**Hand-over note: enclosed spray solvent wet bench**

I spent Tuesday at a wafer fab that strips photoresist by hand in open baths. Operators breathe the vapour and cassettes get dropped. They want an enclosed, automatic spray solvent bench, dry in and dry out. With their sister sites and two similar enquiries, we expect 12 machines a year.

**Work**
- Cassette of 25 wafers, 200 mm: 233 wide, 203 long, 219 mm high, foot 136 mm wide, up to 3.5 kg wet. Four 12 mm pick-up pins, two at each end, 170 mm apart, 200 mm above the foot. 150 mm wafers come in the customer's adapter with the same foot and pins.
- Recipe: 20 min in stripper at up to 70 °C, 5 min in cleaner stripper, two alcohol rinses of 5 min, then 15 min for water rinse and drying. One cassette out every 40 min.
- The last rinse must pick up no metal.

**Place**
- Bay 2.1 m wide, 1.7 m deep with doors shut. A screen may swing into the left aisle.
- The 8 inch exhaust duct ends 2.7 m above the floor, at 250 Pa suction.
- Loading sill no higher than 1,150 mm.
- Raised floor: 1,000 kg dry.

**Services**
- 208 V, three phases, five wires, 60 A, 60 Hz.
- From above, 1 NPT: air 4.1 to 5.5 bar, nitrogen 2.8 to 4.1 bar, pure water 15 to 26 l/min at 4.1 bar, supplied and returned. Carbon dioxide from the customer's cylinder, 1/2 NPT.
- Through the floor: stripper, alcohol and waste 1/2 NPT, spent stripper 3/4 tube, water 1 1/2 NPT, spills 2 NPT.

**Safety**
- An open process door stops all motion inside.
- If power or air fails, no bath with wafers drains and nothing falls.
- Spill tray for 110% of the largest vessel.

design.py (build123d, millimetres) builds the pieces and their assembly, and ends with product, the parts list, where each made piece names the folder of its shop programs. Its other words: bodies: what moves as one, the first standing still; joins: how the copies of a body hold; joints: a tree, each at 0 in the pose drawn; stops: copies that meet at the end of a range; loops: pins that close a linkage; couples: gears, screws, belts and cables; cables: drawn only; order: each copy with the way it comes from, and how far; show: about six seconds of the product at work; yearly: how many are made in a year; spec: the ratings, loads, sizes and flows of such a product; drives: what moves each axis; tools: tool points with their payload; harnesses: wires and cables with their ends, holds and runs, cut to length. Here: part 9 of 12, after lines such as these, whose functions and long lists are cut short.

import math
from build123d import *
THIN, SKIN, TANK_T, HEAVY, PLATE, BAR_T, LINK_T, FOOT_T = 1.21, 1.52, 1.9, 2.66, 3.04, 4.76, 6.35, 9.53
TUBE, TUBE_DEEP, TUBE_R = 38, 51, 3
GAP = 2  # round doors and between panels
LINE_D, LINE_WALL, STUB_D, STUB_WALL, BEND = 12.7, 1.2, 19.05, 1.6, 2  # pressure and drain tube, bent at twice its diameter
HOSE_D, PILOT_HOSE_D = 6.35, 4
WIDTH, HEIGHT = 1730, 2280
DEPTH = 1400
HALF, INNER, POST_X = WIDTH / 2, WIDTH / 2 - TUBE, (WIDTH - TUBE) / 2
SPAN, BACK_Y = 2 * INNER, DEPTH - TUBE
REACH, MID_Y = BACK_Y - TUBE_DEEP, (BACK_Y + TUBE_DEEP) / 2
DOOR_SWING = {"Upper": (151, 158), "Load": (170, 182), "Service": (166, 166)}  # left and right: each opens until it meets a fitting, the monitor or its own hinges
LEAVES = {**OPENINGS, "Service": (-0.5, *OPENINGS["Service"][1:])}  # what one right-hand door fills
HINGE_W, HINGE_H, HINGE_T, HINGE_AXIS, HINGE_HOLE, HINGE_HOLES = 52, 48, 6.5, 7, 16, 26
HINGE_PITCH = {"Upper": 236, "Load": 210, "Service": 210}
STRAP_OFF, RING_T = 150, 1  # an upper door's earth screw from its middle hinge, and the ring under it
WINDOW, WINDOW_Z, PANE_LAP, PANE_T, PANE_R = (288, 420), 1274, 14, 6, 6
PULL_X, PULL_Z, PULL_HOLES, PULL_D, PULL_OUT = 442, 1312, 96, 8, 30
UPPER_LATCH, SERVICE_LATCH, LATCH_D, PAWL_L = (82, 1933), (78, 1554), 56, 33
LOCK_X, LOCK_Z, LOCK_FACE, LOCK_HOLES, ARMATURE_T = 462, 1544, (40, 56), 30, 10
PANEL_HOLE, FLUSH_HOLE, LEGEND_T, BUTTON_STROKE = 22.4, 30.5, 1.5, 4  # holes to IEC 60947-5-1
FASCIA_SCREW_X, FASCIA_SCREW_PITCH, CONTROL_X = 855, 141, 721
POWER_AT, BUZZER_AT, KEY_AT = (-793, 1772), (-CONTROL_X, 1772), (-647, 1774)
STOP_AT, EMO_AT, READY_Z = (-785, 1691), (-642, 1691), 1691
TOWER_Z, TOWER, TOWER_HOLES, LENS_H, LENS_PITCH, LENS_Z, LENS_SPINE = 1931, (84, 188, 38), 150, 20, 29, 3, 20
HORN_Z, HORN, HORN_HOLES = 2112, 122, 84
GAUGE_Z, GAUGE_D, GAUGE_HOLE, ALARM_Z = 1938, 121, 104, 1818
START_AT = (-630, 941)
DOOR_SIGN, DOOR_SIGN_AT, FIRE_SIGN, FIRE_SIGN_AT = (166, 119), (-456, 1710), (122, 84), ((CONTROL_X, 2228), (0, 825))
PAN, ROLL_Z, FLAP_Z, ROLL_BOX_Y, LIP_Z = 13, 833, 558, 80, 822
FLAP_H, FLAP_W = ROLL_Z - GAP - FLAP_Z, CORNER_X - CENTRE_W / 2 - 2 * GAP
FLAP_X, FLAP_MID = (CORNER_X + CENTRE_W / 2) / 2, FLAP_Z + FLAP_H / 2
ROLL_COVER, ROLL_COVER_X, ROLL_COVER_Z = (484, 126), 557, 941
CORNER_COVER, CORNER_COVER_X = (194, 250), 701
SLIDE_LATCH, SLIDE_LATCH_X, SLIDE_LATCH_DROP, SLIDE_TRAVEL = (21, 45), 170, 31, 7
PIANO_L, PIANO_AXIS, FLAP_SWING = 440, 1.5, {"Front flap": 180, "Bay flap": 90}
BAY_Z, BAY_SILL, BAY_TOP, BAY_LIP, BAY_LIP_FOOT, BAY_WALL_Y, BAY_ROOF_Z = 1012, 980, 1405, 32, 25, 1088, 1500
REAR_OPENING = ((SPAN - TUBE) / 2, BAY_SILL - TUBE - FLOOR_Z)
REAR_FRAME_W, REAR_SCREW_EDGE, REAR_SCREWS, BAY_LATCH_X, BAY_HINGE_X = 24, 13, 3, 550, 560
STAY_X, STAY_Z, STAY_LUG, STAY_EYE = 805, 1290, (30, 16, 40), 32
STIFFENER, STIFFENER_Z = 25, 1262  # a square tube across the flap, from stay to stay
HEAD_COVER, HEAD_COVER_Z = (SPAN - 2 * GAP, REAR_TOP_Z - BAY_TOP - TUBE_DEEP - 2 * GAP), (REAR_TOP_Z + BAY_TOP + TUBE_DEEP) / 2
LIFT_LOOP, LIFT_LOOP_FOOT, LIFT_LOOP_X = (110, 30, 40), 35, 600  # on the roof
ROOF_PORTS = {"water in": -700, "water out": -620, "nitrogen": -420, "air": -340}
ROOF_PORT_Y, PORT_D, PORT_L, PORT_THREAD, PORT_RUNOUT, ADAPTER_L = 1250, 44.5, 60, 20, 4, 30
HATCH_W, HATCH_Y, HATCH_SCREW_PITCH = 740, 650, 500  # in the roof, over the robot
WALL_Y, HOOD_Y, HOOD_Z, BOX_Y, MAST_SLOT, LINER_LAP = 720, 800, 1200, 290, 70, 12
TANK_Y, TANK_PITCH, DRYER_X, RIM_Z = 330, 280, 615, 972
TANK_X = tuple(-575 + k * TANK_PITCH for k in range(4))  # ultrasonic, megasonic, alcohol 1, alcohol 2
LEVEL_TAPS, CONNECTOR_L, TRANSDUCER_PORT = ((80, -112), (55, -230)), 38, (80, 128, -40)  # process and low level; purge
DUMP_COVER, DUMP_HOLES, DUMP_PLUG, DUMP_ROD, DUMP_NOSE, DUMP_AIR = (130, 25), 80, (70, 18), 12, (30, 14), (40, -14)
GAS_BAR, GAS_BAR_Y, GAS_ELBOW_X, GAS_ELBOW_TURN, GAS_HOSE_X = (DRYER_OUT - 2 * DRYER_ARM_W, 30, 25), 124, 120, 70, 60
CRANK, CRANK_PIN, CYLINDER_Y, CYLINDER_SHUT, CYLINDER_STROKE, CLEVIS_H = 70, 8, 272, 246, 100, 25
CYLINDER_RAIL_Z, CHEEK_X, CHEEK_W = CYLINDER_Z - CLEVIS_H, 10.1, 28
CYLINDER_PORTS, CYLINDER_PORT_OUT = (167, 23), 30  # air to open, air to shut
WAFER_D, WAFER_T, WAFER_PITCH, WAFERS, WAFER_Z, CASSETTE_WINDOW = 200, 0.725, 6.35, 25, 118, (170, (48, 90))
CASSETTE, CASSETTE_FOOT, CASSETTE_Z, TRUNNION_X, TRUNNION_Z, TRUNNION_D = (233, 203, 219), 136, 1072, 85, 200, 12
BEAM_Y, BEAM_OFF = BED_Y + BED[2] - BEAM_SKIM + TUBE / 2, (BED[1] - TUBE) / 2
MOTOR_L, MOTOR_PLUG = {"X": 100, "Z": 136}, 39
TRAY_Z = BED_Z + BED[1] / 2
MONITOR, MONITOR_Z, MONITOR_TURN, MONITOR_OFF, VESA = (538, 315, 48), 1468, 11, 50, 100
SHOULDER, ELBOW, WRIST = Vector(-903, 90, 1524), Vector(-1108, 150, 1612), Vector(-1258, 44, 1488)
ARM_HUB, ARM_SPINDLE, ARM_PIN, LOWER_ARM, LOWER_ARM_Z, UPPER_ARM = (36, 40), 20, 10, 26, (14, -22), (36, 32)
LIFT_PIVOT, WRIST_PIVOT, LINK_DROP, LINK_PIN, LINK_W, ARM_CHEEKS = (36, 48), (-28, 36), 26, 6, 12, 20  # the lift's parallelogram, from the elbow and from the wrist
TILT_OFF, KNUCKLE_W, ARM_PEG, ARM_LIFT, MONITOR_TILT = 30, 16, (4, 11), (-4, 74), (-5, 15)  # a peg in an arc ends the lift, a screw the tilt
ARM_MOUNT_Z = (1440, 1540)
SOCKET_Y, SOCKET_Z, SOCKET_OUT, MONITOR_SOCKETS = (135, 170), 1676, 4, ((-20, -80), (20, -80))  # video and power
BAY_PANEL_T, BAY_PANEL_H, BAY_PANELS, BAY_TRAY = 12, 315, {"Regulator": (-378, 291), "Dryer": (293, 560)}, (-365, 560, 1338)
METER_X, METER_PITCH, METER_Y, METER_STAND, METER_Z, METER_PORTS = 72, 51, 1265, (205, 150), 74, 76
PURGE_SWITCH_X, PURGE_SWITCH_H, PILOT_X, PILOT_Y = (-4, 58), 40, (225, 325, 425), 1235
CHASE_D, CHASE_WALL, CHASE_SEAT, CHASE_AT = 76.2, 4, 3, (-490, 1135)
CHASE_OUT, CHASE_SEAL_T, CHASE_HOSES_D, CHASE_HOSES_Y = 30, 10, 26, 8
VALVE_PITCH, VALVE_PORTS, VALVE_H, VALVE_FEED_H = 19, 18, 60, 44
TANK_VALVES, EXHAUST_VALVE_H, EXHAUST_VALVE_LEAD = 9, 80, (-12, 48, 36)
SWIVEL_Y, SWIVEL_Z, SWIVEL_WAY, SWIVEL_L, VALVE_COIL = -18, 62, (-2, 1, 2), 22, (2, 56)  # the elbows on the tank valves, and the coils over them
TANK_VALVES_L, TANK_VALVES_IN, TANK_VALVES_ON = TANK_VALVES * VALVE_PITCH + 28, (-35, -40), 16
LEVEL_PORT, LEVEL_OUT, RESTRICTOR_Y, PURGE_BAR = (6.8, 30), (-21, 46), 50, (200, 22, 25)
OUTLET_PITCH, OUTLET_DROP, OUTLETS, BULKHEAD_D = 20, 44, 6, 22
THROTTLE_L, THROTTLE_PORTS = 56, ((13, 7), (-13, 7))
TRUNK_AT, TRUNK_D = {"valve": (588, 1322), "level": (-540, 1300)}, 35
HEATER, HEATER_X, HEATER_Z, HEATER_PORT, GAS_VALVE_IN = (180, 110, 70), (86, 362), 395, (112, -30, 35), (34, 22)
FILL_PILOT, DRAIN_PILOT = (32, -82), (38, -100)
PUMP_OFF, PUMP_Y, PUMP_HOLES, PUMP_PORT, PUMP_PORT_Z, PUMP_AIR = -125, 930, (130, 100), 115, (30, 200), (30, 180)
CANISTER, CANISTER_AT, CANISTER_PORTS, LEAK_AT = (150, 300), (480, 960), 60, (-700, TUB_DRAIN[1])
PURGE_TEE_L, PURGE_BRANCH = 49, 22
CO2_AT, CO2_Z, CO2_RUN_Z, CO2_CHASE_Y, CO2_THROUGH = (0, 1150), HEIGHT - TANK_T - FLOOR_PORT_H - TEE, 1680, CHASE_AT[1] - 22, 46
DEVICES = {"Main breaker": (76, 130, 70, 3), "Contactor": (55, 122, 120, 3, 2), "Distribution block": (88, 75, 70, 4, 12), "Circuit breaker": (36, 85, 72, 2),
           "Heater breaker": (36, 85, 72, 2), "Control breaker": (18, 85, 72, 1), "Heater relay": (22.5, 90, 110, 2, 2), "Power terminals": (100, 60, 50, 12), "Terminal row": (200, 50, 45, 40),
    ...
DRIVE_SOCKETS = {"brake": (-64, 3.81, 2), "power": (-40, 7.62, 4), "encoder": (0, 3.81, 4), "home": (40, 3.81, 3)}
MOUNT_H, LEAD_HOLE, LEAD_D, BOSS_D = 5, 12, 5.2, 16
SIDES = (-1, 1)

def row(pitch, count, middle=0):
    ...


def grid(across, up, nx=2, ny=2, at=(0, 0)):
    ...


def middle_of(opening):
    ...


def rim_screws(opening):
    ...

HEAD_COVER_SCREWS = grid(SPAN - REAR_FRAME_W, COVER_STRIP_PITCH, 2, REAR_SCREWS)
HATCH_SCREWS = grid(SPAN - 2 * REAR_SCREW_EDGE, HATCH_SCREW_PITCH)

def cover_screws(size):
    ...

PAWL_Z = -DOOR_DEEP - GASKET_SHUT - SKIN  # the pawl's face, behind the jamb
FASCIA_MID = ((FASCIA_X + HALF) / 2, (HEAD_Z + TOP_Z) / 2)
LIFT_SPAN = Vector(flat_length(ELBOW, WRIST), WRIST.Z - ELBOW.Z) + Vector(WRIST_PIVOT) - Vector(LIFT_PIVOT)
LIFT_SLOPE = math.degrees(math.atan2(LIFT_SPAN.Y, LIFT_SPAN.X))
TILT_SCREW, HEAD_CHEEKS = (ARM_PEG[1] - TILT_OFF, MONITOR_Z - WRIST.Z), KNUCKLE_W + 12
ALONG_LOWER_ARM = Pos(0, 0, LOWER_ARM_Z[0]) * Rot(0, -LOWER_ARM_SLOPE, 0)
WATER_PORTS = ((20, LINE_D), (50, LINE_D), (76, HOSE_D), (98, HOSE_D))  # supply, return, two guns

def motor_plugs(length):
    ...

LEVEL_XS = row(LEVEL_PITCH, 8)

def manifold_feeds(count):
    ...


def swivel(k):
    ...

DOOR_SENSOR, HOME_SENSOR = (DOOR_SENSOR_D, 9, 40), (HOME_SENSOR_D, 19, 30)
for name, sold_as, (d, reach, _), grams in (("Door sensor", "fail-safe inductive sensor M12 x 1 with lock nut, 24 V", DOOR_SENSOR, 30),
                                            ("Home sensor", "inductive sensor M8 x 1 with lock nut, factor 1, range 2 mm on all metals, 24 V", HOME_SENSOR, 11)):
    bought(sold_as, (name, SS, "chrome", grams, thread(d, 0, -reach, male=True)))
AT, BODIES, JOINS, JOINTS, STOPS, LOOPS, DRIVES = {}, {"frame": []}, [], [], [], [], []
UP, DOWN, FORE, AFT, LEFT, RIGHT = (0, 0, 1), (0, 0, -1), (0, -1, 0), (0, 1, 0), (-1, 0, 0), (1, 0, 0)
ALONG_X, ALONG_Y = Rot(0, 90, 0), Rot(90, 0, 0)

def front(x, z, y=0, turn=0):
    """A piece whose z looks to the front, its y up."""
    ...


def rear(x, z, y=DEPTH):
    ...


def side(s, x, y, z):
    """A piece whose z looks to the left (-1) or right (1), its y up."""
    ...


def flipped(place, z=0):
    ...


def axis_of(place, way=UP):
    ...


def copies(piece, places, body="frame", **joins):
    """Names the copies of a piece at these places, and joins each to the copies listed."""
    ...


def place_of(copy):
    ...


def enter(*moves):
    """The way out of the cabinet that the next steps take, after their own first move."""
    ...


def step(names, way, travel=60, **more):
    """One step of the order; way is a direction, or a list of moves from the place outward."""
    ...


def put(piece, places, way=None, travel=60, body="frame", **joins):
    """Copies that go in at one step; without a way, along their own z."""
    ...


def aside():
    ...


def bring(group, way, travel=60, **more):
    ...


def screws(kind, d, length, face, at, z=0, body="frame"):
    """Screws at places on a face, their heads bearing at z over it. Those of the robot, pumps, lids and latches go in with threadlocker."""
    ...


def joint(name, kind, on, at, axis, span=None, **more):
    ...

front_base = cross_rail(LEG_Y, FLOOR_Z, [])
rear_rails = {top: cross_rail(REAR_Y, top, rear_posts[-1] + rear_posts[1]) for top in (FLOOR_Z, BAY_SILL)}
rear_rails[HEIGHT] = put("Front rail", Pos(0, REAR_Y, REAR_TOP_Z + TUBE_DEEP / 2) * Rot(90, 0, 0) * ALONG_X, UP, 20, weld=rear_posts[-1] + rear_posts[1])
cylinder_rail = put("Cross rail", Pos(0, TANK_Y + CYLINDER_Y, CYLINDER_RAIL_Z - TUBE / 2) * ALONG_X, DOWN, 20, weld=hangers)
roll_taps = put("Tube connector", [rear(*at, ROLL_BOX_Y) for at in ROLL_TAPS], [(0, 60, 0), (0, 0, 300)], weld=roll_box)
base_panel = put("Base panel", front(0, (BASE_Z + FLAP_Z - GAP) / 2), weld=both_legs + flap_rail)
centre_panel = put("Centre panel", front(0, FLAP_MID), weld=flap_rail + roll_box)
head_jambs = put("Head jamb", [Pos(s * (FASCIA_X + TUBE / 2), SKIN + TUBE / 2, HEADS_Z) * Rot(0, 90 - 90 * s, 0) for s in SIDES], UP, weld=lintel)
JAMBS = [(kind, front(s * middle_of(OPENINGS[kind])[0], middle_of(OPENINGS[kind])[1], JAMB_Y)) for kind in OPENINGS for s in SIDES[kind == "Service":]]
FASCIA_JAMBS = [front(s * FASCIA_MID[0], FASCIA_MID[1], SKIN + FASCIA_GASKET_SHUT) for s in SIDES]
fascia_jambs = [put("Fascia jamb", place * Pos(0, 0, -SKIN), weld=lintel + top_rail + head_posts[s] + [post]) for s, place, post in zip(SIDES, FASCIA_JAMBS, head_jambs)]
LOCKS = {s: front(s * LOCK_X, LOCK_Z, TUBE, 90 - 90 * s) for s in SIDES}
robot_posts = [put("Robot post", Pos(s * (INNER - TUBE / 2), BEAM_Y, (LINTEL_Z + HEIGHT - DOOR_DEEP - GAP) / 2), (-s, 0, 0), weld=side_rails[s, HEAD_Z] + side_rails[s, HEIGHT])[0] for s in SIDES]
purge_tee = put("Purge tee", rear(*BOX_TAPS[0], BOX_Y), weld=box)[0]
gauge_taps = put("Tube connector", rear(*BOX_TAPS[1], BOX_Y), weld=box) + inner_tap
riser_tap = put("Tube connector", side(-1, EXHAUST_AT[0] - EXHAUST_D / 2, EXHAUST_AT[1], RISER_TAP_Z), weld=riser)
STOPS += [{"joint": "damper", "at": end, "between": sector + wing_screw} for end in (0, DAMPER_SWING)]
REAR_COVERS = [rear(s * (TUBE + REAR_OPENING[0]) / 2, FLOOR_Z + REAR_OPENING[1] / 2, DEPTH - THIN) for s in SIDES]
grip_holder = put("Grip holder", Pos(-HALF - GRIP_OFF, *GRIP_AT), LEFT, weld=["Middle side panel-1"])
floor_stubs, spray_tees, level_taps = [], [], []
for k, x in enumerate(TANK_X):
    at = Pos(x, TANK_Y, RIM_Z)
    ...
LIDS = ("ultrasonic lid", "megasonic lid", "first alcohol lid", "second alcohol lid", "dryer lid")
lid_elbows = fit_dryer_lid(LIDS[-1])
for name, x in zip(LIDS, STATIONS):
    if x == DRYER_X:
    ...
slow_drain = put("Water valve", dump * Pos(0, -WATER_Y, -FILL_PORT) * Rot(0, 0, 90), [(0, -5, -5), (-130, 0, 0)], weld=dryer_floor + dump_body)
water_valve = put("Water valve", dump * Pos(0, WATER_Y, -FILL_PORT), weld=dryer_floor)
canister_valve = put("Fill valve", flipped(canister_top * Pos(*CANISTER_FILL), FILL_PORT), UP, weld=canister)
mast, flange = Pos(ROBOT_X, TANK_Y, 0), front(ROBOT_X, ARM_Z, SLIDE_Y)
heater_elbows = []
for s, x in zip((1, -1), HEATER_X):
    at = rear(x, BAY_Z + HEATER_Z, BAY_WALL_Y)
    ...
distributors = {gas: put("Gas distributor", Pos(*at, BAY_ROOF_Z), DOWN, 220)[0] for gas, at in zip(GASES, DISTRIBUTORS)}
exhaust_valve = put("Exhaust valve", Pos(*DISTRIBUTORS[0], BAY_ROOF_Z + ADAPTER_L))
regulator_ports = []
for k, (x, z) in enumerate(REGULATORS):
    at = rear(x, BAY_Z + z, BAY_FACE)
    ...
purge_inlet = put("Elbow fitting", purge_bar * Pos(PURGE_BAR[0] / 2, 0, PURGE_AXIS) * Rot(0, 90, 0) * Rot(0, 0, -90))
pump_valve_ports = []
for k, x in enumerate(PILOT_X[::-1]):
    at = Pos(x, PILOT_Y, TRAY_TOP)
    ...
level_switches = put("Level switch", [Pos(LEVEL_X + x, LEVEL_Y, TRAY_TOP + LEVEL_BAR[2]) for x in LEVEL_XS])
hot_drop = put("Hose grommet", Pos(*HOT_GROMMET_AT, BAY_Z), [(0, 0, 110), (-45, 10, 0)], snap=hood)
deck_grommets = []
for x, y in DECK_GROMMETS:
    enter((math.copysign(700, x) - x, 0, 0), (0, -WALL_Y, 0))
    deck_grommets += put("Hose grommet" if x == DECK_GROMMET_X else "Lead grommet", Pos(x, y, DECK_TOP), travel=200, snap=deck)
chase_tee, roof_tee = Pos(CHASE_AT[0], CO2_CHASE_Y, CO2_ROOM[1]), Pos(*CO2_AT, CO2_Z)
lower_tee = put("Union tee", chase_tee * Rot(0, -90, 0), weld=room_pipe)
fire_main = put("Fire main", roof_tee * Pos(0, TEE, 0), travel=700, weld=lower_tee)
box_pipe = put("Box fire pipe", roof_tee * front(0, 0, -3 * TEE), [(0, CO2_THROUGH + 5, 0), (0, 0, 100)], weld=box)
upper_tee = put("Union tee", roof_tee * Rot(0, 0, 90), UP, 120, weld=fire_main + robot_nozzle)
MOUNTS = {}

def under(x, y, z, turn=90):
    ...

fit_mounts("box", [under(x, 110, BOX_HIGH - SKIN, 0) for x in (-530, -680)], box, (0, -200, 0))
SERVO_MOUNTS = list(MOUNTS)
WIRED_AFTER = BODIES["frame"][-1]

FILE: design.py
def fit_control(at, pieces, under=None, button=None, sheet=SKIN, behind="Contact block"):
    """A device in a panel, over its legend plate or guard, held by the contact block's ring nut."""
    place = front(*at)
    if under:
        put(under, place)
    unit = [copies(piece, place * Pos(0, 0, LEGEND_T if under else 0), body)[0] for piece, body in zip(pieces, ("frame", button or "frame"))]
    step(unit, FORE)
    put(behind, place * Pos(0, 0, -sheet), AFT)
    if button == "mode key":
        joint(button, "hinge", "frame", place.position, AFT, (0, 90), holds_by=unit)
    elif button:
        joint(button, "slide", "frame", place.position, AFT, (0, BUTTON_STROKE), holds_by=unit)


# Sockets for the monitor
WALL_SOCKETS = [side(-1, -HALF, y, SOCKET_Z) for y in SOCKET_Y]
for piece, place in zip(("Video socket", "Power socket"), WALL_SOCKETS):
    put(piece, place)
    put("Panel nut", place * Pos(0, 0, -THIN), [(120, 0, 0), (0, -BOX_Y, 0)])

# Fascias
for place, on in zip(FASCIA_JAMBS, fascia_jambs):
    put("Fascia gasket", place, glue=on)
aside()
put("Left fascia", front(-FASCIA_MID[0], FASCIA_MID[1], SKIN))
fit_control(POWER_AT, ["Power switch"], "Power legend")
fit_control(BUZZER_AT, ["Buzzer"])
fit_control(KEY_AT, ["Ready bezel", "Mode key"], "Ready legend", "mode key")
fit_control(STOP_AT, ["Stop bezel", "Stop head"], "Stop collar", "stop button")
fit_control((-CONTROL_X, READY_Z), ["Ready bezel", "Ready lens"], "Ready legend", "loading button")
fit_control(EMO_AT, ["Stop bezel", "Emergency head"], "Emergency guard", "emergency button")
tower = front(-CONTROL_X, TOWER_Z)
step(copies("Tower body", tower) + copies("Tower lens", tower * Pos(0, LENS_Z, 0)), FORE)
screws("Pan", 4, 10, flipped(tower), grid(0, TOWER_HOLES, 1, 2), SKIN)
bring("left fascia", FORE, 100)
aside()
right_fascia = put("Right fascia", front(*FASCIA_MID, SKIN))
fit_control((CONTROL_X, READY_Z), ["Ready bezel", "Ready lens"], "Ready legend", "unloading button")
fit_control((CONTROL_X, ALARM_Z), ["Ready bezel", "Alarm lens"], "Alarm legend")
horn, gauge = front(CONTROL_X, HORN_Z), front(CONTROL_X, GAUGE_Z)
step(copies("Horn", horn) + copies("Strobe lens", horn), FORE)
screws("Pan", 4, 10, flipped(horn), grid(HORN_HOLES, HORN_HOLES), SKIN)
put("Gauge legend", gauge, glue=right_fascia)
step(copies("Exhaust gauge", gauge) + copies("Gauge dial", gauge) + copies("Gauge glass", gauge), FORE, 80)
put("Gauge ring", gauge * Pos(0, 0, -SKIN), AFT, 80)
bring("right fascia", FORE, 100)
screws("Pan", 4, 10, front(0, FASCIA_MID[1]), grid(2 * FASCIA_SCREW_X, FASCIA_SCREW_PITCH, 2, 5))

# Covers
aside()
put("Start cover", front(-ROLL_COVER_X, ROLL_COVER_Z))
fit_control(START_AT, ["Start bezel", "Start lens"], "Start legend", "start button", HEAVY, "Start contact block")
bring("start cover", FORE, 80)
put("Roll cover", [front(x, ROLL_COVER_Z) for x in (0, ROLL_COVER_X)])
put("Corner cover", [front(s * CORNER_COVER_X, FLAP_MID) for s in SIDES])
for piece, size in (("Start cover", ROLL_COVER), ("Roll cover", ROLL_COVER), ("Corner cover", CORNER_COVER)):
    for place in AT[piece]:
        screws("Sunk", 3, 6, place, cover_screws(size))
for at, on in zip(FIRE_SIGN_AT, (right_fascia, centre_panel)):
    put("Fire sign", front(*at), glue=on)
aside()
roof = put("Roof", Pos(0, MID_Y, HEIGHT - TANK_T))
put("Roof port", [Pos(x, ROOF_PORT_Y, HEIGHT) for x in ROOF_PORTS.values()], weld=roof)
put("Floor port", flipped(Pos(*CO2_AT, HEIGHT - TANK_T)), weld=roof + upper_tee)
adapters = {name: put("Port adapter", under(ROOF_PORTS[name], ROOF_PORT_Y, HEIGHT - PORT_L / 2))[0] for name in ROOF_PORTS}
bring("roof", UP, 150)
screws("Pan", 4, 10, Pos(0, MID_Y, HEIGHT), rim_screws((SPAN, REACH)))
hatch = Pos(0, HATCH_Y, HEIGHT)
aside()
hatch_sheet = put("Roof hatch", hatch)
put("Lifting loop", [hatch * Pos(s * LIFT_LOOP_X, 0, SKIN) for s in SIDES], weld=hatch_sheet)
bring("hatch", UP)
screws("Pan", 4, 10, hatch, HATCH_SCREWS, SKIN)
for place in REAR_COVERS:
    put("Rear cover", place)
    screws("Pan", 4, 10, place, rim_screws(REAR_OPENING), THIN)
put("Head cover", rear(0, HEAD_COVER_Z))
screws("Pan", 4, 10, rear(0, HEAD_COVER_Z), HEAD_COVER_SCREWS)

aside()
cassette = put("Cassette", mast * Pos(0, 0, CASSETTE_Z), body="z axis")
put("Wafer", [mast * front(0, CASSETTE_Z + WAFER_Z, y) for y in row(WAFER_PITCH, WAFERS)[::WAFERS // 2]], UP, 220, "z axis", rests=cassette)
bring("cassette", [(0, 0, 20), (25, 0, 0), (0, 0, -46), (215, 0, 0), (0, -500, 0)])


def fit_flap(name, piece, foot, high, hinges, latch_x, latch_z, sits_on):
    """A flap that drops outward; foot is the middle of the gap under it. It goes in top first."""
    aside()
    leaf = put(piece, foot * Pos(0, (high + GAP) / 2, 0), body=name)
    for x in hinges:
        step(copies("Flap hinge base", foot * Pos(x, 0, 0), weld=sits_on) + copies("Flap hinge leaf", foot * Pos(x, 0, 0), name, weld=leaf), DOWN)
    if piece == "Bay flap":
        put("Flap stiffener", Pos(0, DEPTH - SKIN - STIFFENER / 2, STIFFENER_Z) * ALONG_X, FORE, body=name, weld=leaf)
        put("Stay lug", [front(s * STAY_X, STAY_Z, DEPTH - SKIN, 90 - 90 * s) for s in SIDES], body=name, weld=leaf)
    bolts = {f"{name} latch {k + 1}": foot * Pos(s * latch_x, latch_z, 0) for k, s in enumerate(SIDES)}
    joint(name, "hinge", "frame", (foot * Pos(0, 0, PIANO_AXIS)).position, axis_of(foot, RIGHT), (0, FLAP_SWING[piece]), after=dict.fromkeys(bolts, SLIDE_TRAVEL))
    for bolt, place in bolts.items():
        pair = step(copies("Slide latch case", place, name, weld=leaf) + copies("Slide latch bolt", place, bolt), axis_of(place, DOWN))
        joint(bolt, "slide", name, place.position, DOWN, (0, SLIDE_TRAVEL), holds_by=pair)
    tilt = math.degrees((PAN + 1.5) / high)
    tilted = foot * Pos(0, high + GAP / 2, -PAN) * Rot(-tilt, 0, 0)
    bring(name, [axis_of(tilted, (0, -SLIDE_TRAVEL, 0)), axis_of(foot, (0, 0, 60))], turn={"at": list(tilted.position), "axis": axis_of(foot, LEFT), "angle": tilt})


# Flaps
for s, name in zip(SIDES, ("left flap", "right flap")):
    fit_flap(name, "Front flap", front(s * FLAP_X, FLAP_Z - GAP / 2), FLAP_H, [0], SLIDE_LATCH_X, LIP_Z - SLIDE_LATCH_DROP - FLAP_Z + GAP / 2, base_panel)
fit_flap("bay flap", "Bay flap", rear(0, BAY_SILL + GAP / 2), BAY_TOP - BAY_SILL - 2 * GAP, row(BAY_HINGE_X, 3), BAY_LATCH_X,
         BAY_TOP - BAY_LIP - SLIDE_LATCH_DROP - BAY_SILL - GAP / 2, rear_rails[BAY_SILL])
eyes = [list((place * Pos(-PLATE / 2, 0, STAY_EYE)).position) for place in AT["Stay lug"]]
STAYS = [{"d": 2, "finish": "stainless steel", "through": [["frame", fixed, (-s, 0, 0)], ["bay flap", moving, (s, 0, 0)]]} for s, fixed, moving in zip(SIDES, eyes, eyes[2:])]

# Doors
for kind, place in JAMBS:
    put(f"{kind} gasket", place, glue=[f"{kind} jamb-{len(AT.get(f'{kind} gasket', [])) + 1}"])


def fit_latch(door_name, place):
    name = f"{door_name} latch"
    pair = step(copies("Latch cup", place, door_name) + copies("Latch wing", place, name), FORE)
    put("Panel nut", place * Pos(0, 0, -SKIN), AFT, body=door_name)
    put("Latch pawl", place, AFT, body=name)
    screws("Pan", 4, 10, flipped(place, PAWL_Z - 4), [(0, 0)], body=name)
    joint(name, "hinge", door_name, place.position, AFT, (0, 90), holds_by=pair)


def fit_door(piece, kind, s):
    name, (x, z) = piece.lower(), middle_of(LEAVES[kind])
    hinges = [front(s * (LEAVES[kind][1] - GAP / 2), h, turn=90 + 90 * s) for h in row(HINGE_PITCH[kind], 3, z)]
    latch = {"Upper": front(s * UPPER_LATCH[0], UPPER_LATCH[1], turn=90 + 90 * s), "Service": front(*SERVICE_LATCH, turn=90) if s > 0 else None}.get(kind)
    after = {f"{name} latch": 90} if latch else {"right service door latch": 90, "right service door": 90} if kind == "Service" else {}
    joint(name, "hinge", "frame", (hinges[1] * Pos(0, 0, HINGE_AXIS)).position, (0, 0, s), (0, DOOR_SWING[kind][s > 0]), after=after)
    aside()
    leaf = put(piece, front(s * x, z), body=name)
    put("Hinge bar", hinges[1] * Pos(HINGE_HOLE, 0, -SKIN - LINK_T), AFT, body=name, weld=leaf)
    if kind == "Upper":
        earth_screws[s] = earth_screws[s] + screws("Pan", 5, 6, flipped(AT["Hinge bar"][-1]), [(0, STRAP_OFF)], RING_T, name)
    if kind == "Load":
        put("Lock strike", LOCKS[s] * Pos(0, 0, TUBE), AFT, body=name, weld=leaf)
        put("Window", front(s * x, WINDOW_Z, SKIN + PANE_T), AFT, body=name, glue=leaf)
        put("Lock armature", flipped(LOCKS[s], ARMATURE_T), body=name)
        screws("Pan", 4, 10, AT["Lock armature"][-1], grid(0, LOCK_HOLES, 1, 2), ARMATURE_T - 4, name)
        put("Door pull", front(s * PULL_X, PULL_Z), body=name)
        screws("Pan", 4, 10, flipped(AT["Door pull"][-1]), grid(0, PULL_HOLES, 1, 2), SKIN, name)
    if piece == "Left service door":
        put("Astragal", front(-1.5 - SKIN, z), AFT, body=name, weld=leaf)
    if piece == "Left upper door":
        put("Door sign", front(*DOOR_SIGN_AT), body=name, glue=leaf)
    for hinge in hinges:
        step(copies("Hinge leaf", hinge, name) + copies("Hinge base", hinge), FORE)
        screws("Sunk", 5, 16, hinge, grid(0, HINGE_HOLES, 1, 2, (HINGE_HOLE, 0)), HINGE_T, name)
    if latch:  # the door goes in with its pawl first
        fit_latch(name, latch)
        tilted = latch * Pos(PAWL_L - 9, 0, PAWL_Z) * Rot(0, 2.5, 0)
        bring(name, [axis_of(tilted, (-11, 0, 0)), (0, -80, 0)], turn={"at": list(tilted.position), "axis": axis_of(latch, AFT), "angle": 2.5})
    else:
        bring(name, FORE)
    for hinge in hinges:
        screws("Sunk", 5, 16, hinge, grid(0, HINGE_HOLES, 1, 2, (-HINGE_HOLE, 0)), HINGE_T)


earth_screws = {}
for s, copy in zip(SIDES, head_jambs):
    enter((-s * 80, 0, 0), (0, -200, 0))
    earth_screws[s] = screws("Pan", 5, 6, Pos(place_of(copy).position) * rear(0, 0, TUBE / 2), [(0, 0)], RING_T)
    enter()
    put("Door lock", LOCKS[s], travel=100)
    enter((s * 80, 0, 0), (0, -200, 0))
    screws("Pan", 4, 10, flipped(LOCKS[s], -25), grid(0, LOCK_HOLES, 1, 2), HEAVY)
    enter()

for kind, pieces in (("Upper", ("Left upper door", "Right upper door")), ("Load", ("Loading door", "Unloading door")), ("Service", ("Left service door", "Right service door"))):
    for s, piece in zip(SIDES, pieces):
        fit_door(piece, kind, s)


# Enabling grip
grip = place_of(grip_holder[0])
put("Enabling grip", grip, LEFT, rests=grip_holder)


def toward(a, b):
    return Pos(a) * Rot(0, 0, math.degrees(math.atan2(b.Y - a.Y, b.X - a.X)))


# Monitor: each upright pivot swings until the screen or the arm meets something; the link keeps the screen plumb as the arm lifts
head, reach = Pos(WRIST) * Rot(0, 0, MONITOR_TURN), toward(ELBOW, WRIST)
screen, wrist = head * front(0, MONITOR_Z - WRIST.Z, -MONITOR_OFF), Pos(WRIST - ELBOW) * reach
upper_arm, arm_link = (reach * Pos(LIFT_PIVOT[0], 0, LIFT_PIVOT[1] - drop) * Rot(0, -LIFT_SLOPE, 0) for drop in (0, LINK_DROP))
links = step([copies(*part)[0] for part in (
    ("Arm mount", Pos(SHOULDER)), ("Lower arm", toward(SHOULDER, ELBOW), "monitor shoulder"), ("Arm elbow", reach, "monitor elbow"), ("Upper arm", upper_arm, "monitor lift"),
    ("Arm wrist", wrist, "monitor wrist"), ("Arm knuckle", head, "monitor pan"), ("Arm head", head, "monitor tilt"), ("Arm link", arm_link, "monitor link"))], LEFT)
screws("Cap", 6, 12, side(-1, -HALF, TUBE_DEEP / 2, 0), [(0, z) for z in ARM_MOUNT_Z], 5)
tilt_screw = screws("Pan", ARM_PEG[0], 16, head * side(1, HEAD_CHEEKS / 2, 0, 0), [TILT_SCREW], body="monitor pan")
put("Monitor", screen, body="monitor tilt")
screws("Pan", 4, 10, flipped(screen), grid(VESA, VESA), 3, "monitor tilt")
lift_axis, far_end = axis_of(reach, FORE), Pos(LIFT_SPAN.length, 0, 0)
joint("monitor shoulder", "hinge", "frame", SHOULDER, UP, (-78, 70), holds_by=links[:2])
joint("monitor elbow", "hinge", "monitor shoulder", ELBOW, UP, (-152, 26), holds_by=links[1:3])
joint("monitor lift", "hinge", "monitor elbow", upper_arm.position, lift_axis, ARM_LIFT, holds_by=links[2:4])
joint("monitor link", "hinge", "monitor elbow", arm_link.position, lift_axis, ARM_LIFT)
joint("monitor wrist", "hinge", "monitor lift", (upper_arm * far_end).position, axis_of(reach, AFT), ARM_LIFT)
joint("monitor pan", "hinge", "monitor wrist", WRIST, UP, (-168, 18), holds_by=links[4:6])
joint("monitor tilt", "hinge", "monitor pan", (head * Pos(0, -TILT_OFF, MONITOR_Z - WRIST.Z)).position, axis_of(head, LEFT), MONITOR_TILT, holds_by=links[5:7])
LOOPS.append({"between": ["monitor link", "monitor wrist"], "at": list((arm_link * far_end).position), "axis": lift_axis})
STOPS += [{"joint": name, "at": end, "between": pair} for name, span, pair in (("monitor lift", ARM_LIFT, links[2:4]), ("monitor tilt", MONITOR_TILT, links[6:7] + tilt_screw)) for end in span]


# ---------------------------------------------------------------- cables and hoses
# Supply: 208 V, three phases, five wires, 60 A, by a conduit hub on the electrical box to the main breaker.
# Ahead of the contactor, 120 V and 6 A each: the logic supply (24 V 5 A) and the fire panel with its battery.
# Behind the contactor, two-pole and 10 A each: both servo drives and the valve supply (24 V 5 A), 6.3 A; the two nitrogen heaters, 4.8 A;
# the two generators, 6.4 A, each with a coax to its transducer. On 20 A each: the bath heaters, 14.4 A. Solid state relays switch the heaters.
# Each bath heater has a contactor ahead of its relay. A trip relay of the barrier module holds it in, without the controller, only while
# the reservoir stands over its low point, the loop flows and the heater's outlet is under 85 C.
# Each mains unit has an earth wire of its own to the earth bar. Three fuses of 3.15 A part the 24 V: controls, computer and monitor, valves and box coolers.
# Emergency chain, which drops the contactor: emergency off, power off, exhaust gauge, both upper doors, fire panel, and a contact of the
# controller that opens on loss of purge, or when the tub stays wet for ten minutes. Power on resets it. A wet tub at once stops pumps, fills and
# bath heaters and sounds the buzzer; its valve is opened to empty it, and while the deck is washed.
# Guard chain, pulsed so that a short shows: both door locks and each service door. It takes the torque off the drives on two channels and
# cuts the valve supply: the exhaust valve vents the air, pumps, fills and hot gas stop, the lids stand still and the dump valve stays shut.
# The key alone bridges nothing. At maintenance its two contacts set the drives' safe limits, 30 mm/s and 140 N, and power the third safety
# relay; only while both channels of the enabling grip are held does that relay let the robot and lids be jogged with a door open.
# Controller: buttons and key in; steps to the drives, heater relays, generators, locks, lamps, tower and buzzer out. The computer and
# the remote station in the pneumatic bay hang on its network. The station works the pump, lid, tank, dryer and gas valves, and reads
# the level, purge and pressure switches and, through barriers, both ends of each lid, the level probes, the flow, waste and leak sensors
# and three temperatures.
# Fire panel: flame detectors, heat cable and pull station in; horn out, and by the second hub the valve of the carbon dioxide, which stands apart.
HARNESSES = []


def harness(name, ends, holds, runs, cables, **more):
    HARNESSES.append({"name": name, "ends": ends, "holds": holds, "runs": runs, "cables": cables, **more})


def plug(on, by, place, **more):
    """An end that comes out along the z of its place."""
    return {"on": on, "by": by, "at": list(place.position), "out": axis_of(place), "row": axis_of(place, RIGHT), **more}


def wall_plug(on, place, **more):
    return plug(on, "M12 8", place, keyed="a blind contact of its own", **more)


def tie(on, place, at, along=RIGHT):
    return {"tie": on, "at": list((place * Pos(*at)).position), "along": axis_of(place, along)}


def mount(name, bundle=15):
    return tie(*MOUNTS[name], (0, 0, MOUNT_H + bundle / 2))


def lead_out(hold, way):
    """A point near a hold."""
    return list(Vector(hold["at"]) + way)


def breakout(hold, way):
    return {"at": lead_out(hold, way), "along": hold["along"]}


def through(copy, z=0):
    return {"by": copy, "at": list((place_of(copy) * Pos(0, 0, z)).position), "along": axis_of(place_of(copy))}


# Monitor: from the side wall along its arm
shoulder_tie = tie("Lower arm-1", toward(SHOULDER, ELBOW), (0, -24, 36), DOWN)
harness("Monitor",
        {"video wall": plug("Video socket-1", "USB-C", WALL_SOCKETS[0] * Pos(0, 0, SOCKET_OUT)),
         "power wall": wall_plug("Power socket-2", WALL_SOCKETS[1] * Pos(0, 0, SOCKET_OUT)),
         "video": plug("Monitor-1", "USB-C", flipped(screen * Pos(*MONITOR_SOCKETS[0], 0))),
         "power": plug("Monitor-1", "barrel", flipped(screen * Pos(*MONITOR_SOCKETS[1], 0)))},
        {"shoulder": shoulder_tie, "fan": breakout(shoulder_tie, (0, 0, 20)),
         "lower": tie("Lower arm-1", toward(SHOULDER, ELBOW) * ALONG_LOWER_ARM, (108, -LOWER_ARM / 2 - 6, 0)),
         "upper": tie("Upper arm-1", upper_arm, (100, UPPER_ARM[0] / 2 - 4, -UPPER_ARM[1] / 2 - 6))},
        [["lower", 135, "shoulder", 20, "fan", 160, "video wall"], ["fan", 175, "power wall"], ["lower", 305, [-1105, 215, 1560], "upper", 290, "video"], ["upper", 270, "power"]],
        [{"kind": "black USB cable", "d": 5, "from": "video wall", "to": "video"}, {"kind": "DC power cable", "d": 5, "from": "power wall", "to": "power", "amps": 1}])

# Servos: out of the electrical box, along the left top rail and the robot's beam, and through the drag chain
POWER_CORES = [("U", "brown", 2.8), ("V", "black", 2.8), ("W", "grey", 2.8), ("PE", "green-yellow", 0)]
BRAKE_CORES = [("BRAKE+", "red 0.34 mm2", 0.3), ("BRAKE-", "blue 0.34 mm2", 0.3)]
ENCODER_CORES = [("5V", "red", 0.1), ("0V", "blue", 0.1), ("DATA+", "white", 0.02), ("DATA-", "green", 0.02)]
HOME_CORES = [("+24V", "brown", 0.1), ("0V", "blue", 0.1), ("HOME", "black", 0.02)]
servo_ends, servo_cables = {}, []

def drive_plug(k, socket):
    y, pitch, pins = DRIVE_SOCKETS[socket]
    place = AT["Servo drive"][k] * Pos(0, y, DEVICES["Servo drive"][2]) * Rot(0, 0, 90)
    return plug(f"Servo drive-{k + 1}", f"pluggable {pitch} {pins}", place, fitted_in_place=True, keyed="coding pins")


def servo_cable(axis, lead, kind, d, cores):
    servo_cables.append({"kind": f"{len(cores)}x{kind} robot cable", "d": d, "from": f"{axis} {lead} drive", "to": f"{axis} {lead}",
                         "cores": [[net if net == "PE" else f"{axis} {net}", str(n + 1), str(n + 1), *core] for n, (net, *core) in enumerate(cores)]})


for k, axis in enumerate(MOTOR_L):
    motor_cables = (("power", POWER_CORES + BRAKE_CORES * k, 0.5, 6.2, "M12 power"), ("encoder", ENCODER_CORES, 0.25, 5.3, "M12"))
    for (lead, cores, size, d, by), z in zip(motor_cables, motor_plugs(MOTOR_L[axis])):
        name = f"{axis} {lead}"
        servo_ends[f"{name} drive"] = drive_plug(k, lead)
        servo_ends[name] = plug(f"{axis} motor-1", f"{by} {len(cores)}", AT[f"{axis} motor"][0] * Pos(0, MOTOR_PLUG, z) * Rot(-90, 0, 0))
        servo_cable(axis, lead, f"{size} screened", d, cores)
    servo_ends[f"{axis} home drive"] = drive_plug(k, "home")
    sensor, (_, reach, length) = f"Home sensor-{k + 1}", HOME_SENSOR
    servo_ends[f"{axis} home"] = plug(sensor, "lead", place_of(sensor) * Pos(0, 0, length - reach))
    servo_cable(axis, "home", "0.14", 3.5, HOME_CORES)
# The lift's cable is stripped before the drive: its phases and its brake pair have a plug each
servo_ends.update({"Z phases": servo_ends["Z power drive"], "Z brake": drive_plug(1, "brake")})
servo_ends["Z power drive"] = {"by": "strip", "at": lead_out(servo_ends["Z phases"], (-12, -58, 20)), "along": (1, 1, -2)}
servo_wires = [[net if net == "PE" else f"Z {net}", f"Z power drive.{first + n + 1}", f"{end}.{n + 1}", f"{size} mm2 {colour.split()[0]}", amps]
               for end, cores, size, first in (("Z phases", POWER_CORES, 0.5, 0), ("Z brake", BRAKE_CORES, 0.34, len(POWER_CORES))) for n, (net, colour, amps) in enumerate(cores)]
servo_holds = {name: mount(name) for name in SERVO_MOUNTS}
servo_holds.update(post=tie(robot_posts[0], Pos(TUBE - INNER, BEAM_Y, TRAY_Z + 130), (7.5, 0, 0), UP), gland=through("Cable gland-1", 12),
                   fan=breakout(servo_holds["box 1"], (30, 0, 0)),
                   home={"by": "tape", "on": "Robot column-1", "at": lead_out(servo_ends["Z home"], (-70, -9, 0)), "along": RIGHT})
harness("Servos", servo_ends, servo_holds,
        [{"via": ["gland", 220, "rail 1", 245, "rail 2", 265, "post", 210, "beam 1", 305, "beam 2"], "cover": "ties"},
         {"via": ["gland", 240, "box 2", 152, "box 1", 30, "fan"], "cover": "ties"},
         *(["fan", length, cable["from"]] for length, cable in zip((255, 215, 180, 250, 260, 215), servo_cables)),
         ["Z power drive", 58, "Z phases"], ["Z power drive", 72, "Z brake"],
         ["post", 355, [-730, 945, 1930], "X home"],
         ["column 1", 182, *(lead_out(servo_holds["column 1"], way) for way in ((-20, 0, -25), (-39, 3, 15), (-13, 8, 62))), "home", 86, lead_out(servo_ends["Z home"], (-18, 15, 0)), "Z home"],
         ["beam 2", 285, lead_out(servo_holds["beam 2"], (110, 42, -4)), "beam 3", 325, "beam 4", 325, "beam 5", 225, "X power"], ["beam 5", 245, "X encoder"], ["beam 2", 240, "chain in"],
         {"via": ["chain in", 1030, "chain out"], "chain": True},
         ["chain out", 385, *(lead_out(servo_holds["chain out"], way) for way in ((-60, 0, 30), (-75, -20, 95), (-66, -70, 50))), "column 1"],
         ["column 1", 275, lead_out(servo_holds["column 1"], (0, -38, -105)), "column 2", 255, "column 3", 235, "Z power"], ["column 3", 250, "Z encoder"]],
        servo_cables, wires=servo_wires, after=WIRED_AFTER)

# Hoses. Air at 5.5 bar feeds six regulators: dryer lid, dryer valves, the three pumps, and the tank and lid valves.
# Nitrogen at 4.1 bar feeds the purge regulator, the two stages of the level gas, both heaters of the dryer and the left gun.
PILOT, QUARTER, HALF_INCH = ({"kind": "white PFA hose", "d": d} for d in (PILOT_HOSE_D, HOSE_D, LINE_D))
LID_AIR = {way: {"kind": f"{colour} PU hose", "d": PILOT_HOSE_D} for way, colour in (("open", "black"), ("shut", "red"))}


def port(copy, at, out=UP):
    """A hose's end on a copy, in the coordinates of its piece."""
    return plug(copy, "fitting", place_of(copy) * Plane(at, z_dir=out).location)


def elbow(copy):
    return port(copy, (0, 32, 13), AFT)


def connector(copy):
    return port(copy, (0, 0, CONNECTOR_L))


def flare(copy):
    return port(copy, (0, 0, ADAPTER_L))


def gas_outlet(gas, k):
    return port(distributors[gas], (0, row(OUTLET_PITCH, OUTLETS)[k], -OUTLET_DROP), DOWN)


def valve_outlet(bank, k, way=0):
    if bank == "Tank":
        return port("Tank valves-1", swivel(k).offset(SWIVEL_L).origin, SWIVEL_WAY)
    return port(f"{bank} valves-1", (row(VALVE_PITCH, 4)[k], row(VALVE_PORTS, 2)[way], VALVE_H))


def valve_supply(bank, end):
    return port(f"{bank} valves-1", (*manifold_feeds(4)[end], VALVE_FEED_H))


def lid_cylinder(k, way):
    return port(f"Cylinder barrel-{k + 1}", (0, CYLINDER_PORT_OUT, CYLINDER_PORTS[way]), AFT)


def fill_pilot(copy):
    return port(copy, (-FILL_PILOT[0], 0, FILL_PILOT[1]), LEFT)


def fork(at, along):
    return {"at": list(at), "along": list(along)}


def on_cylinder_rail(x, y, z):
    return tie(cylinder_rail[0], Pos(x, TANK_Y + CYLINDER_Y, CYLINDER_RAIL_Z - TUBE / 2), (0, y, z))


def tied(*via):
    return {"via": list(via), "cover": "ties"}


def over_hinge(s):
    """The loop of a hose from the deck to the dryer's lid."""
    return 315, [DRYER_X + s * GAS_HOSE_X, 600, 1050]


def hoses(name, lines, holds, runs, after=WIRED_AFTER):
    """Each line: its kind, source and sink. In the runs, a line's name stands for its sink, and with "feed" for its source."""
    ends = {key: end for line, (_, *pair) in lines.items() for key, end in zip((f"{line} feed", line), pair)}
    harness(name, ends, holds, runs, [{**kind, "from": f"{line} feed", "to": line} for line, (kind, _, _) in lines.items()], after=after)


def hose(name, kind, source, way, sink, after=WIRED_AFTER, **holds):
    hoses(name, {"line": (kind, source, sink)}, holds, [["line feed", *way, "line"]], after)


regulator_in, regulator_out = ([elbow(pair[k]) for pair in regulator_ports] for k in range(2))
gas_valves = [port(f"Gas valve-{k + 1}", (0, *GAS_VALVE_IN), AFT) for k in range(2)]
meters = [port(f"Flowmeter-{k + 1}", (0, METER_PORTS / 2, -BAY_PANEL_T - 8), DOWN) for k in range(4)]
purge_switches = [port(f"Purge switch-{k + 1}", (0, PURGE_SWITCH_H, -10), DOWN) for k in range(2)]
guns = [port(f"Gun fitting-{k + 1}", (0, 0, -16), DOWN) for k in range(3)]
canister_in, canister_out = (port("Canister-1", (x, -20, CANISTER[1])) for x in row(CANISTER_PORTS, 2))

# Supplies from the roof, and the short hoses of the pneumatic bay
hose("Supply of air", HALF_INCH, flare(adapters["air"]), [630], port(exhaust_valve[0], (0, 0, EXHAUST_VALVE_H)), "@roof")
hose("Supply of nitrogen", HALF_INCH, flare(adapters["nitrogen"]), [715], flare(distributors["nitrogen"]), "@roof")
hoses("Air to the regulators", {f"air {k + 1}": (QUARTER, gas_outlet("air", 5 - k), regulator_in[k]) for k in range(6)},
      {"fan": fork((-285, 1200, 1360), (2, -2, -1)), **{f"panel {k + 1}": mount(f"panel {k + 1}", d) for k, d in enumerate((18, 14, 8))}},
      [*(["fan", length, f"air {k + 1} feed"] for k, length in enumerate((165, 155, 140, 130, 120, 120))),
       tied("fan", 170, "panel 1", 235, "panel 2"), ["fan", 225, "air 6"], ["panel 1", 180, "air 5"], ["panel 1", 300, "air 4"],
       ["panel 2", 180, "air 3"], ["panel 2", 315, "air 2"], ["panel 2", 225, "panel 3", 200, "air 1"]])
hose("Air to the dryer lid valve", QUARTER, regulator_out[0], [125], valve_supply("Dryer", 1))
hose("Air to the dryer valves", QUARTER, regulator_out[1], [135], valve_supply("Dryer", 0))
for k, length in enumerate((230, 240, 255)):
    hose(f"Air to pump valve {k + 1}", QUARTER, regulator_out[k + 2], [length], elbow(pump_valve_ports[k][0]))
hose("Air to the tank valves", QUARTER, regulator_out[5], [370, [-62, 1155, 1135], [-62, 1190, 1200], [-130, 1195, 1320]], port("Tank valves-1", (*TANK_VALVES_IN, VALVE_FEED_H)))
hose("Air to the lid valves", QUARTER, port("Tank valves-1", (TANK_VALVES_L / 2 + TANK_VALVES_ON, SWIVEL_Y, 12), RIGHT), [350, [-420, 1165, 1420], "roof", 525], valve_supply("Lid", 0),
     roof=mount("bay roof 4", 8))
hose("Purge gas", QUARTER, gas_outlet("nitrogen", 1), [315], regulator_in[6])
hose("Purge gas to the meters", QUARTER, regulator_out[6], [250], elbow(purge_inlet[0]))
hose("Level gas", QUARTER, gas_outlet("nitrogen", 0), [205], regulator_in[7])
hose("Level gas, second stage", QUARTER, regulator_out[7], [63], regulator_in[8])
hose("Level gas to the switches", QUARTER, regulator_out[8], [225, [-374, 1200, 1050], [-380, 1265, 1060]], port("Restrictor rail-1", (LEVEL_XS[0] - 20, 0, 0), LEFT))
hose("Drying gas", QUARTER, gas_outlet("nitrogen", 2), [515, [-330, 1270, 1345], [-120, 1240, 1340]], gas_valves[0])

# Lid hoses: from the valves through the speed controllers and the bay's floor, then behind the cylinder rail
lines, holds = {}, {"floor": through("Hose grommet-1"), "hood": mount("lid hood"), "rail": mount("lid rail")}
holds["fan"] = breakout(holds["floor"], (0, 0, 30))
runs = [tied("hood", 255, lead_out(holds["floor"], (0, -60, -50)), "floor", 30, "fan"), ["rail", 300, LIDS[0]], tied("hood", 305, "rail", 295, LIDS[1], 285, LIDS[2], 285, LIDS[3])]
FEED_LENGTHS, DROP_LENGTHS, TAIL_LENGTHS = (360, 340, 305, 290, 255, 240, 210, 200), (310, 280, 260, 238, 210, 188, 160, 130), (275, 130)
for k, (lid, x) in enumerate(zip(LIDS, TANK_X)):
    holds[lid] = on_cylinder_rail(x + (-70 if k else 80), TUBE / 2 + 7, 0)
    for n, (way, kind) in enumerate(LID_AIR.items()):
        inlet, outlet = (port(f"Throttle pair-{4 - k}", (-s * THROTTLE_L / 2, *THROTTLE_PORTS[n]), (-s, 0, 0)) for s in SIDES)
        hose(f"Air to {lid} {way}", kind, valve_outlet("Lid", k, n), [FEED_LENGTHS[2 * k + n]], inlet)
        lines[f"{lid} {way}"] = kind, outlet, lid_cylinder(k, n)
        runs += [["fan", DROP_LENGTHS[2 * k + n], f"{lid} {way} feed"], [lid, TAIL_LENGTHS[n] + (0 if k else 10), f"{lid} {way}"]]
hoses("Lid hoses", lines, holds, runs)

# Valve hoses: along the bay's roof, down beside the riser, and back under the cylinder rail
lines = {"slow drain": (PILOT, valve_outlet("Dryer", 0), fill_pilot(slow_drain[0])), "water": (PILOT, valve_outlet("Dryer", 1), fill_pilot(water_valve[0]))}
lines["dump open"] = LID_AIR["open"], valve_outlet("Dryer", 2), port("Dump cylinder-1", (0, *DUMP_AIR), AFT)
for n, (way, kind) in enumerate(LID_AIR.items()):
    lines[f"lid {way}"] = kind, valve_outlet("Dryer", 3, n), lid_cylinder(4, n)
runs = [["dryer fan", length, f"{line} feed"] for line, length in zip(lines, (150, 135, 125, 120, 100))]
for k in range(4):
    lines[f"drain {k + 1}"] = PILOT, valve_outlet("Tank", 2 * k), port(f"Drain valve-{k + 1}", (0, *DRAIN_PILOT), AFT)
    lines[f"fill {k + 1}"] = PILOT, valve_outlet("Tank", 2 * k + 1), fill_pilot(f"Fill valve-{k + 1}")
runs += [["roof 3", length, f"{line} feed"] for line, length in zip(list(lines)[5:], (200, 205, 210, 220, 228, 236, 248, 262))]
for k in range(3):
    lines[f"pump {k + 1}"] = QUARTER, elbow(pump_valve_ports[k][1]), port(f"Pump-{k + 1}", (PUMP_AIR[0], 0, PUMP_AIR[1]))
lines.update({"cold gas": (QUARTER, gas_outlet("nitrogen", 3), gas_valves[1]), "canister": (PILOT, valve_outlet("Tank", 8), fill_pilot(canister_valve[0]))})
hoses("Valve hoses", lines,
      {"dryer fan": fork((540, 1210, 1150), (1, 2, 0)), "fork": fork((*TRUNK_AT["valve"], BAY_Z + 50), DOWN), "drop": fork((570, 1310, 1380), UP), "tray": mount("tray edge", 8),
       **{f"roof {k}": mount(f"bay roof {k}", 20) for k in (1, 2, 3)}, "floor": through("Trunk grommet-1"), "hood": mount("valve hood", 28), "rail": mount("valve rail", 28),
       "split": fork((530, 660, 690), DOWN),
       **{f"tie {k + 1}": on_cylinder_rail(x, 0, -TUBE / 2 - d / 2) for k, (x, d) in enumerate(((420, 20), (110, 18), (-150, 15), (-440, 11)))}},
      runs + [["dryer fan", 165, "fork"], tied("fork", 330, "drop", 180, "roof 1", 260, "roof 2", 260, "roof 3"),
              ["drop", 180, "cold gas"], ["roof 3", 450, [-330, 1325, 1400], "cold gas feed"], ["roof 3", 285, "canister feed"],
              ["fork", 155, "pump 1 feed"], ["fork", 275, [420, 1325, 1065], "pump 2 feed"], ["fork", 240, "tray", 140, "pump 3 feed"],
              tied("fork", 50, "floor", 280, [580, 1250, 925], "hood", 445, "rail", 215, "split", 180, [515, 648, 625], [470, 612, 615], "tie 1", 320, "tie 2", 270, "tie 3", 300, "tie 4"),
              ["hood", 580, "canister"], ["rail", 140, "lid open"], ["rail", 215, "lid shut"],
              ["split", 412, "dump open"], ["split", 370, "water"], ["split", 800, [525, 645, 590], [490, 330, 470], [540, 140, 460], "slow drain"],
              ["tie 1", 310, "drain 4"], ["tie 1", 205, "fill 4"], ["tie 2", 290, "drain 3"], ["tie 2", 265, "fill 3"], ["tie 2", 505, "pump 3"],
              ["tie 3", 340, [-320, 560, 520], "drain 2"], ["tie 3", 175, "fill 2"], ["tie 3", 515, [-240, 635, 612], [-330, 740, 605], "pump 2"],
              ["tie 4", 365, [-500, 540, 480], "drain 1"], ["tie 4", 340, [-620, 600, 600], "fill 1"], ["tie 4", 530, [-630, 720, 615], "pump 1"]])
# Hot nitrogen keeps to a way of its own, in an insulating sleeve
hoses("Hot hoses", {"hot gas": (QUARTER, elbow(heater_elbows[0]), elbow(lid_elbows[0])), "carrier": (QUARTER, elbow(heater_elbows[1]), canister_in)},
      {"roof": mount("hot roof", 13), "floor": through(hot_drop[0]), "hood": mount("hot hood", 13), "rail": mount("hot rail", 9), "deck": through(deck_grommets[2])},
      [["roof", 285, "hot gas feed"], ["roof", 260, "carrier feed"], {"via": ["roof", 610, [530, 1205, 1440], [575, 1150, 1250], "floor", 205, "hood", 295, "rail"], "cover": "white sleeve"},
       ["hood", 650, "carrier"], ["rail", 135, "deck", *over_hinge(-1), "hot gas"]])
hose("Alcohol vapour", QUARTER, canister_out, [580, "rail", 105, "deck", *over_hinge(1)], elbow(lid_elbows[1]), rail=mount("vapour rail", 8), deck=through(deck_grommets[3]))

# Level and purge hoses: down at the left, then in front of the cylinder rail
lines = {"gun": (QUARTER, gas_outlet("nitrogen", 4), guns[0]), "roll purge": (QUARTER, meters[1], connector(roll_taps[0])), "roll proof": (QUARTER, purge_switches[0], connector(roll_taps[1]))}
for k, transducer in enumerate(("Ultrasonic", "Megasonic")):
    lines[f"purge {k + 1}"] = QUARTER, meters[k + 2], port(f"{transducer} transducer-1", TRANSDUCER_PORT, AFT)
runs = []
for k, (near, far) in enumerate(zip((105, 140, 180, 215) * 2, (300, 180) * 4)):
    lines[f"level {k + 1}"] = QUARTER, port(level_switches[k], (LEVEL_PORT[0], *LEVEL_OUT)), connector(level_taps[k])
    runs += [[f"bank {k // 4 + 1}", near, f"level {k + 1} feed"], [f"tie {k // 2 + 1}", far, f"level {k + 1}"]]
hoses("Level hoses", lines,
      {"fork": fork((*TRUNK_AT["level"], BAY_Z + 40), DOWN), "bank 1": fork((-385, 1250, 1135), RIGHT), "bank 2": fork((-241, 1250, 1135), RIGHT), "meters": fork((-70, 1205, 1145), RIGHT),
       "floor": through("Trunk grommet-2"), "hood": mount("level hood", 28), "rail": mount("level rail", 28), "deck": through(deck_grommets[0]), "side": mount("side rail", 11),
       **{f"tie {k + 1}": on_cylinder_rail(x - 40, -TUBE / 2 - d / 2, 0) for k, (x, d) in enumerate(zip(TANK_X, (28, 23, 17, 13)))}},
      runs + [["fork", 440, "gun feed"], tied("fork", 195, "bank 1", 150, "bank 2", 185, "meters"),
              *(["meters", length, f"{line} feed"] for line, length in zip(list(lines)[1:5], (200, 125, 145, 90))),
              tied("fork", 40, "floor", 290, [-565, 1230, 920], "hood", 435, "rail", 350, [-700, 600, 790], [-700, 560, 690], "tie 1", 290, "tie 2", 290, "tie 3", 290, "tie 4"),
              ["rail", 170, "deck", 425, [-795, 480, 940], "gun"], ["rail", 380, [-750, 580, 845], "side"], ["side", 299, "roll purge"], ["side", 309, "roll proof"],
              ["tie 1", 225, "purge 1"], ["tie 2", 225, "purge 2"]])

# To the electrical box, along the fire pipes: its purge, the proof of it, and the exhaust gauge's line.
# The nitrogen sweeps the box and leaves by the slots of the upper doors; the switch reads the 60 mbar that it backs up before its orifice.
hoses("Box hoses", {"purge": (QUARTER, meters[0], port(purge_tee, (0, 0, PURGE_TEE_L))), "draught": (QUARTER, connector(riser_tap[0]), connector(gauge_taps[0])),
                    "proof": (QUARTER, purge_switches[1], port(purge_tee, (0, PURGE_BRANCH - PURGE_TEE_L, PURGE_BRANCH), FORE))},
      {"fork": fork((75, 1205, 1292), UP), "roof": through("Hose grommet-2"), "main": tie(fire_main[0], Pos(CO2_AT[0], ROOF_PORT_Y, 1807), (12, 0, 0), UP), "join": fork((20, 1235, 2060), UP),
       **{f"tie {k + 1}": tie(box_pipe[0], roof_tee, (15, y, 0), FORE) for k, y in enumerate(row(-155, 5, -400))}},
      [["fork", 208, "purge feed"], ["fork", 115, "proof feed"], tied("fork", 219, "roof", 325, "main", 265, "join", 268, [26, 1165, 2192], "tie 1", 157, "tie 2", 157, "tie 3", 157, "tie 4", 157, "tie 5"),
       ["join", 589, "draught feed"], ["tie 5", 110, "purge"], ["tie 5", 165, "proof"], ["tie 5", 145, "draught"]])
hose("Gauge line", QUARTER, connector(gauge_taps[1]), [160, "near", 330, "far", 420], port("Exhaust gauge-1", (0, 30, -72), DOWN), "@right fascia", near=mount("gauge 1", 8), far=mount("gauge 2", 8))

# Water: the loop runs down the chase to the dryer and back; the two right-hand guns tap it
taps = [port("Water manifold-1", (x, ADAPTER_L + 6, 0), AFT) for x, _ in WATER_PORTS]
hoses("Water", {"supply": (HALF_INCH, flare(adapters["water in"]), taps[0]), "return": (HALF_INCH, flare(adapters["water out"]), taps[1]),
                "gun 1": (QUARTER, taps[2], guns[1]), "gun 2": (QUARTER, taps[3], guns[2])},
      {"fork": fork((-600, 1215, 1930), DOWN), "chase": tie(lower_tee[0], chase_tee, (0, 20, 15), DOWN), "hood 1": mount("water hood 1", 26), "hood 2": mount("water hood 2", 26),
       "rail": mount("water rail", 26), "split": fork((745, 665, 700), DOWN), "deck": through(deck_grommets[1])},
      [["fork", 325, "supply feed"], ["fork", 305, "return feed"],
       tied("fork", 400, "chase", 1010, [CHASE_AT[0], CHASE_AT[1] + CHASE_HOSES_Y, BAY_ROOF_Z + CHASE_OUT], [-486, 1142, 1400], [-486, 1142, 1000], [-400, 1130, 885], "hood 1", 520, "hood 2", 670, [600, 970, 860], "rail", 205, "split"),
       ["split", 275, "supply"], ["split", 270, "return"], ["split", 270, "gun 1 feed"], ["split", 270, "gun 2 feed"],
       ["split", 230, "deck"], ["deck", 515, [788, 450, 945], [788, 290, 938], "gun 1"], ["deck", 430, [808, 450, 945], "gun 2"]], "@roof")

# Wiring. Each end lists the nets of its pins; a net runs from end to end in the order in which they are listed, in twin ferrules.
# An end that lists one net on several pins is a bar: every other end of that net has a wire of its own to it.
STANDS_OUT = {"ferrule": 5, "ring": 11, "RJ45": 22, "barrel": 24, "BNC": 28, "USB-C": 20}
CORE_COLOURS = ("brown", "blue", "black", "white", "grey")
ABOVE, BELOW = 1, -1
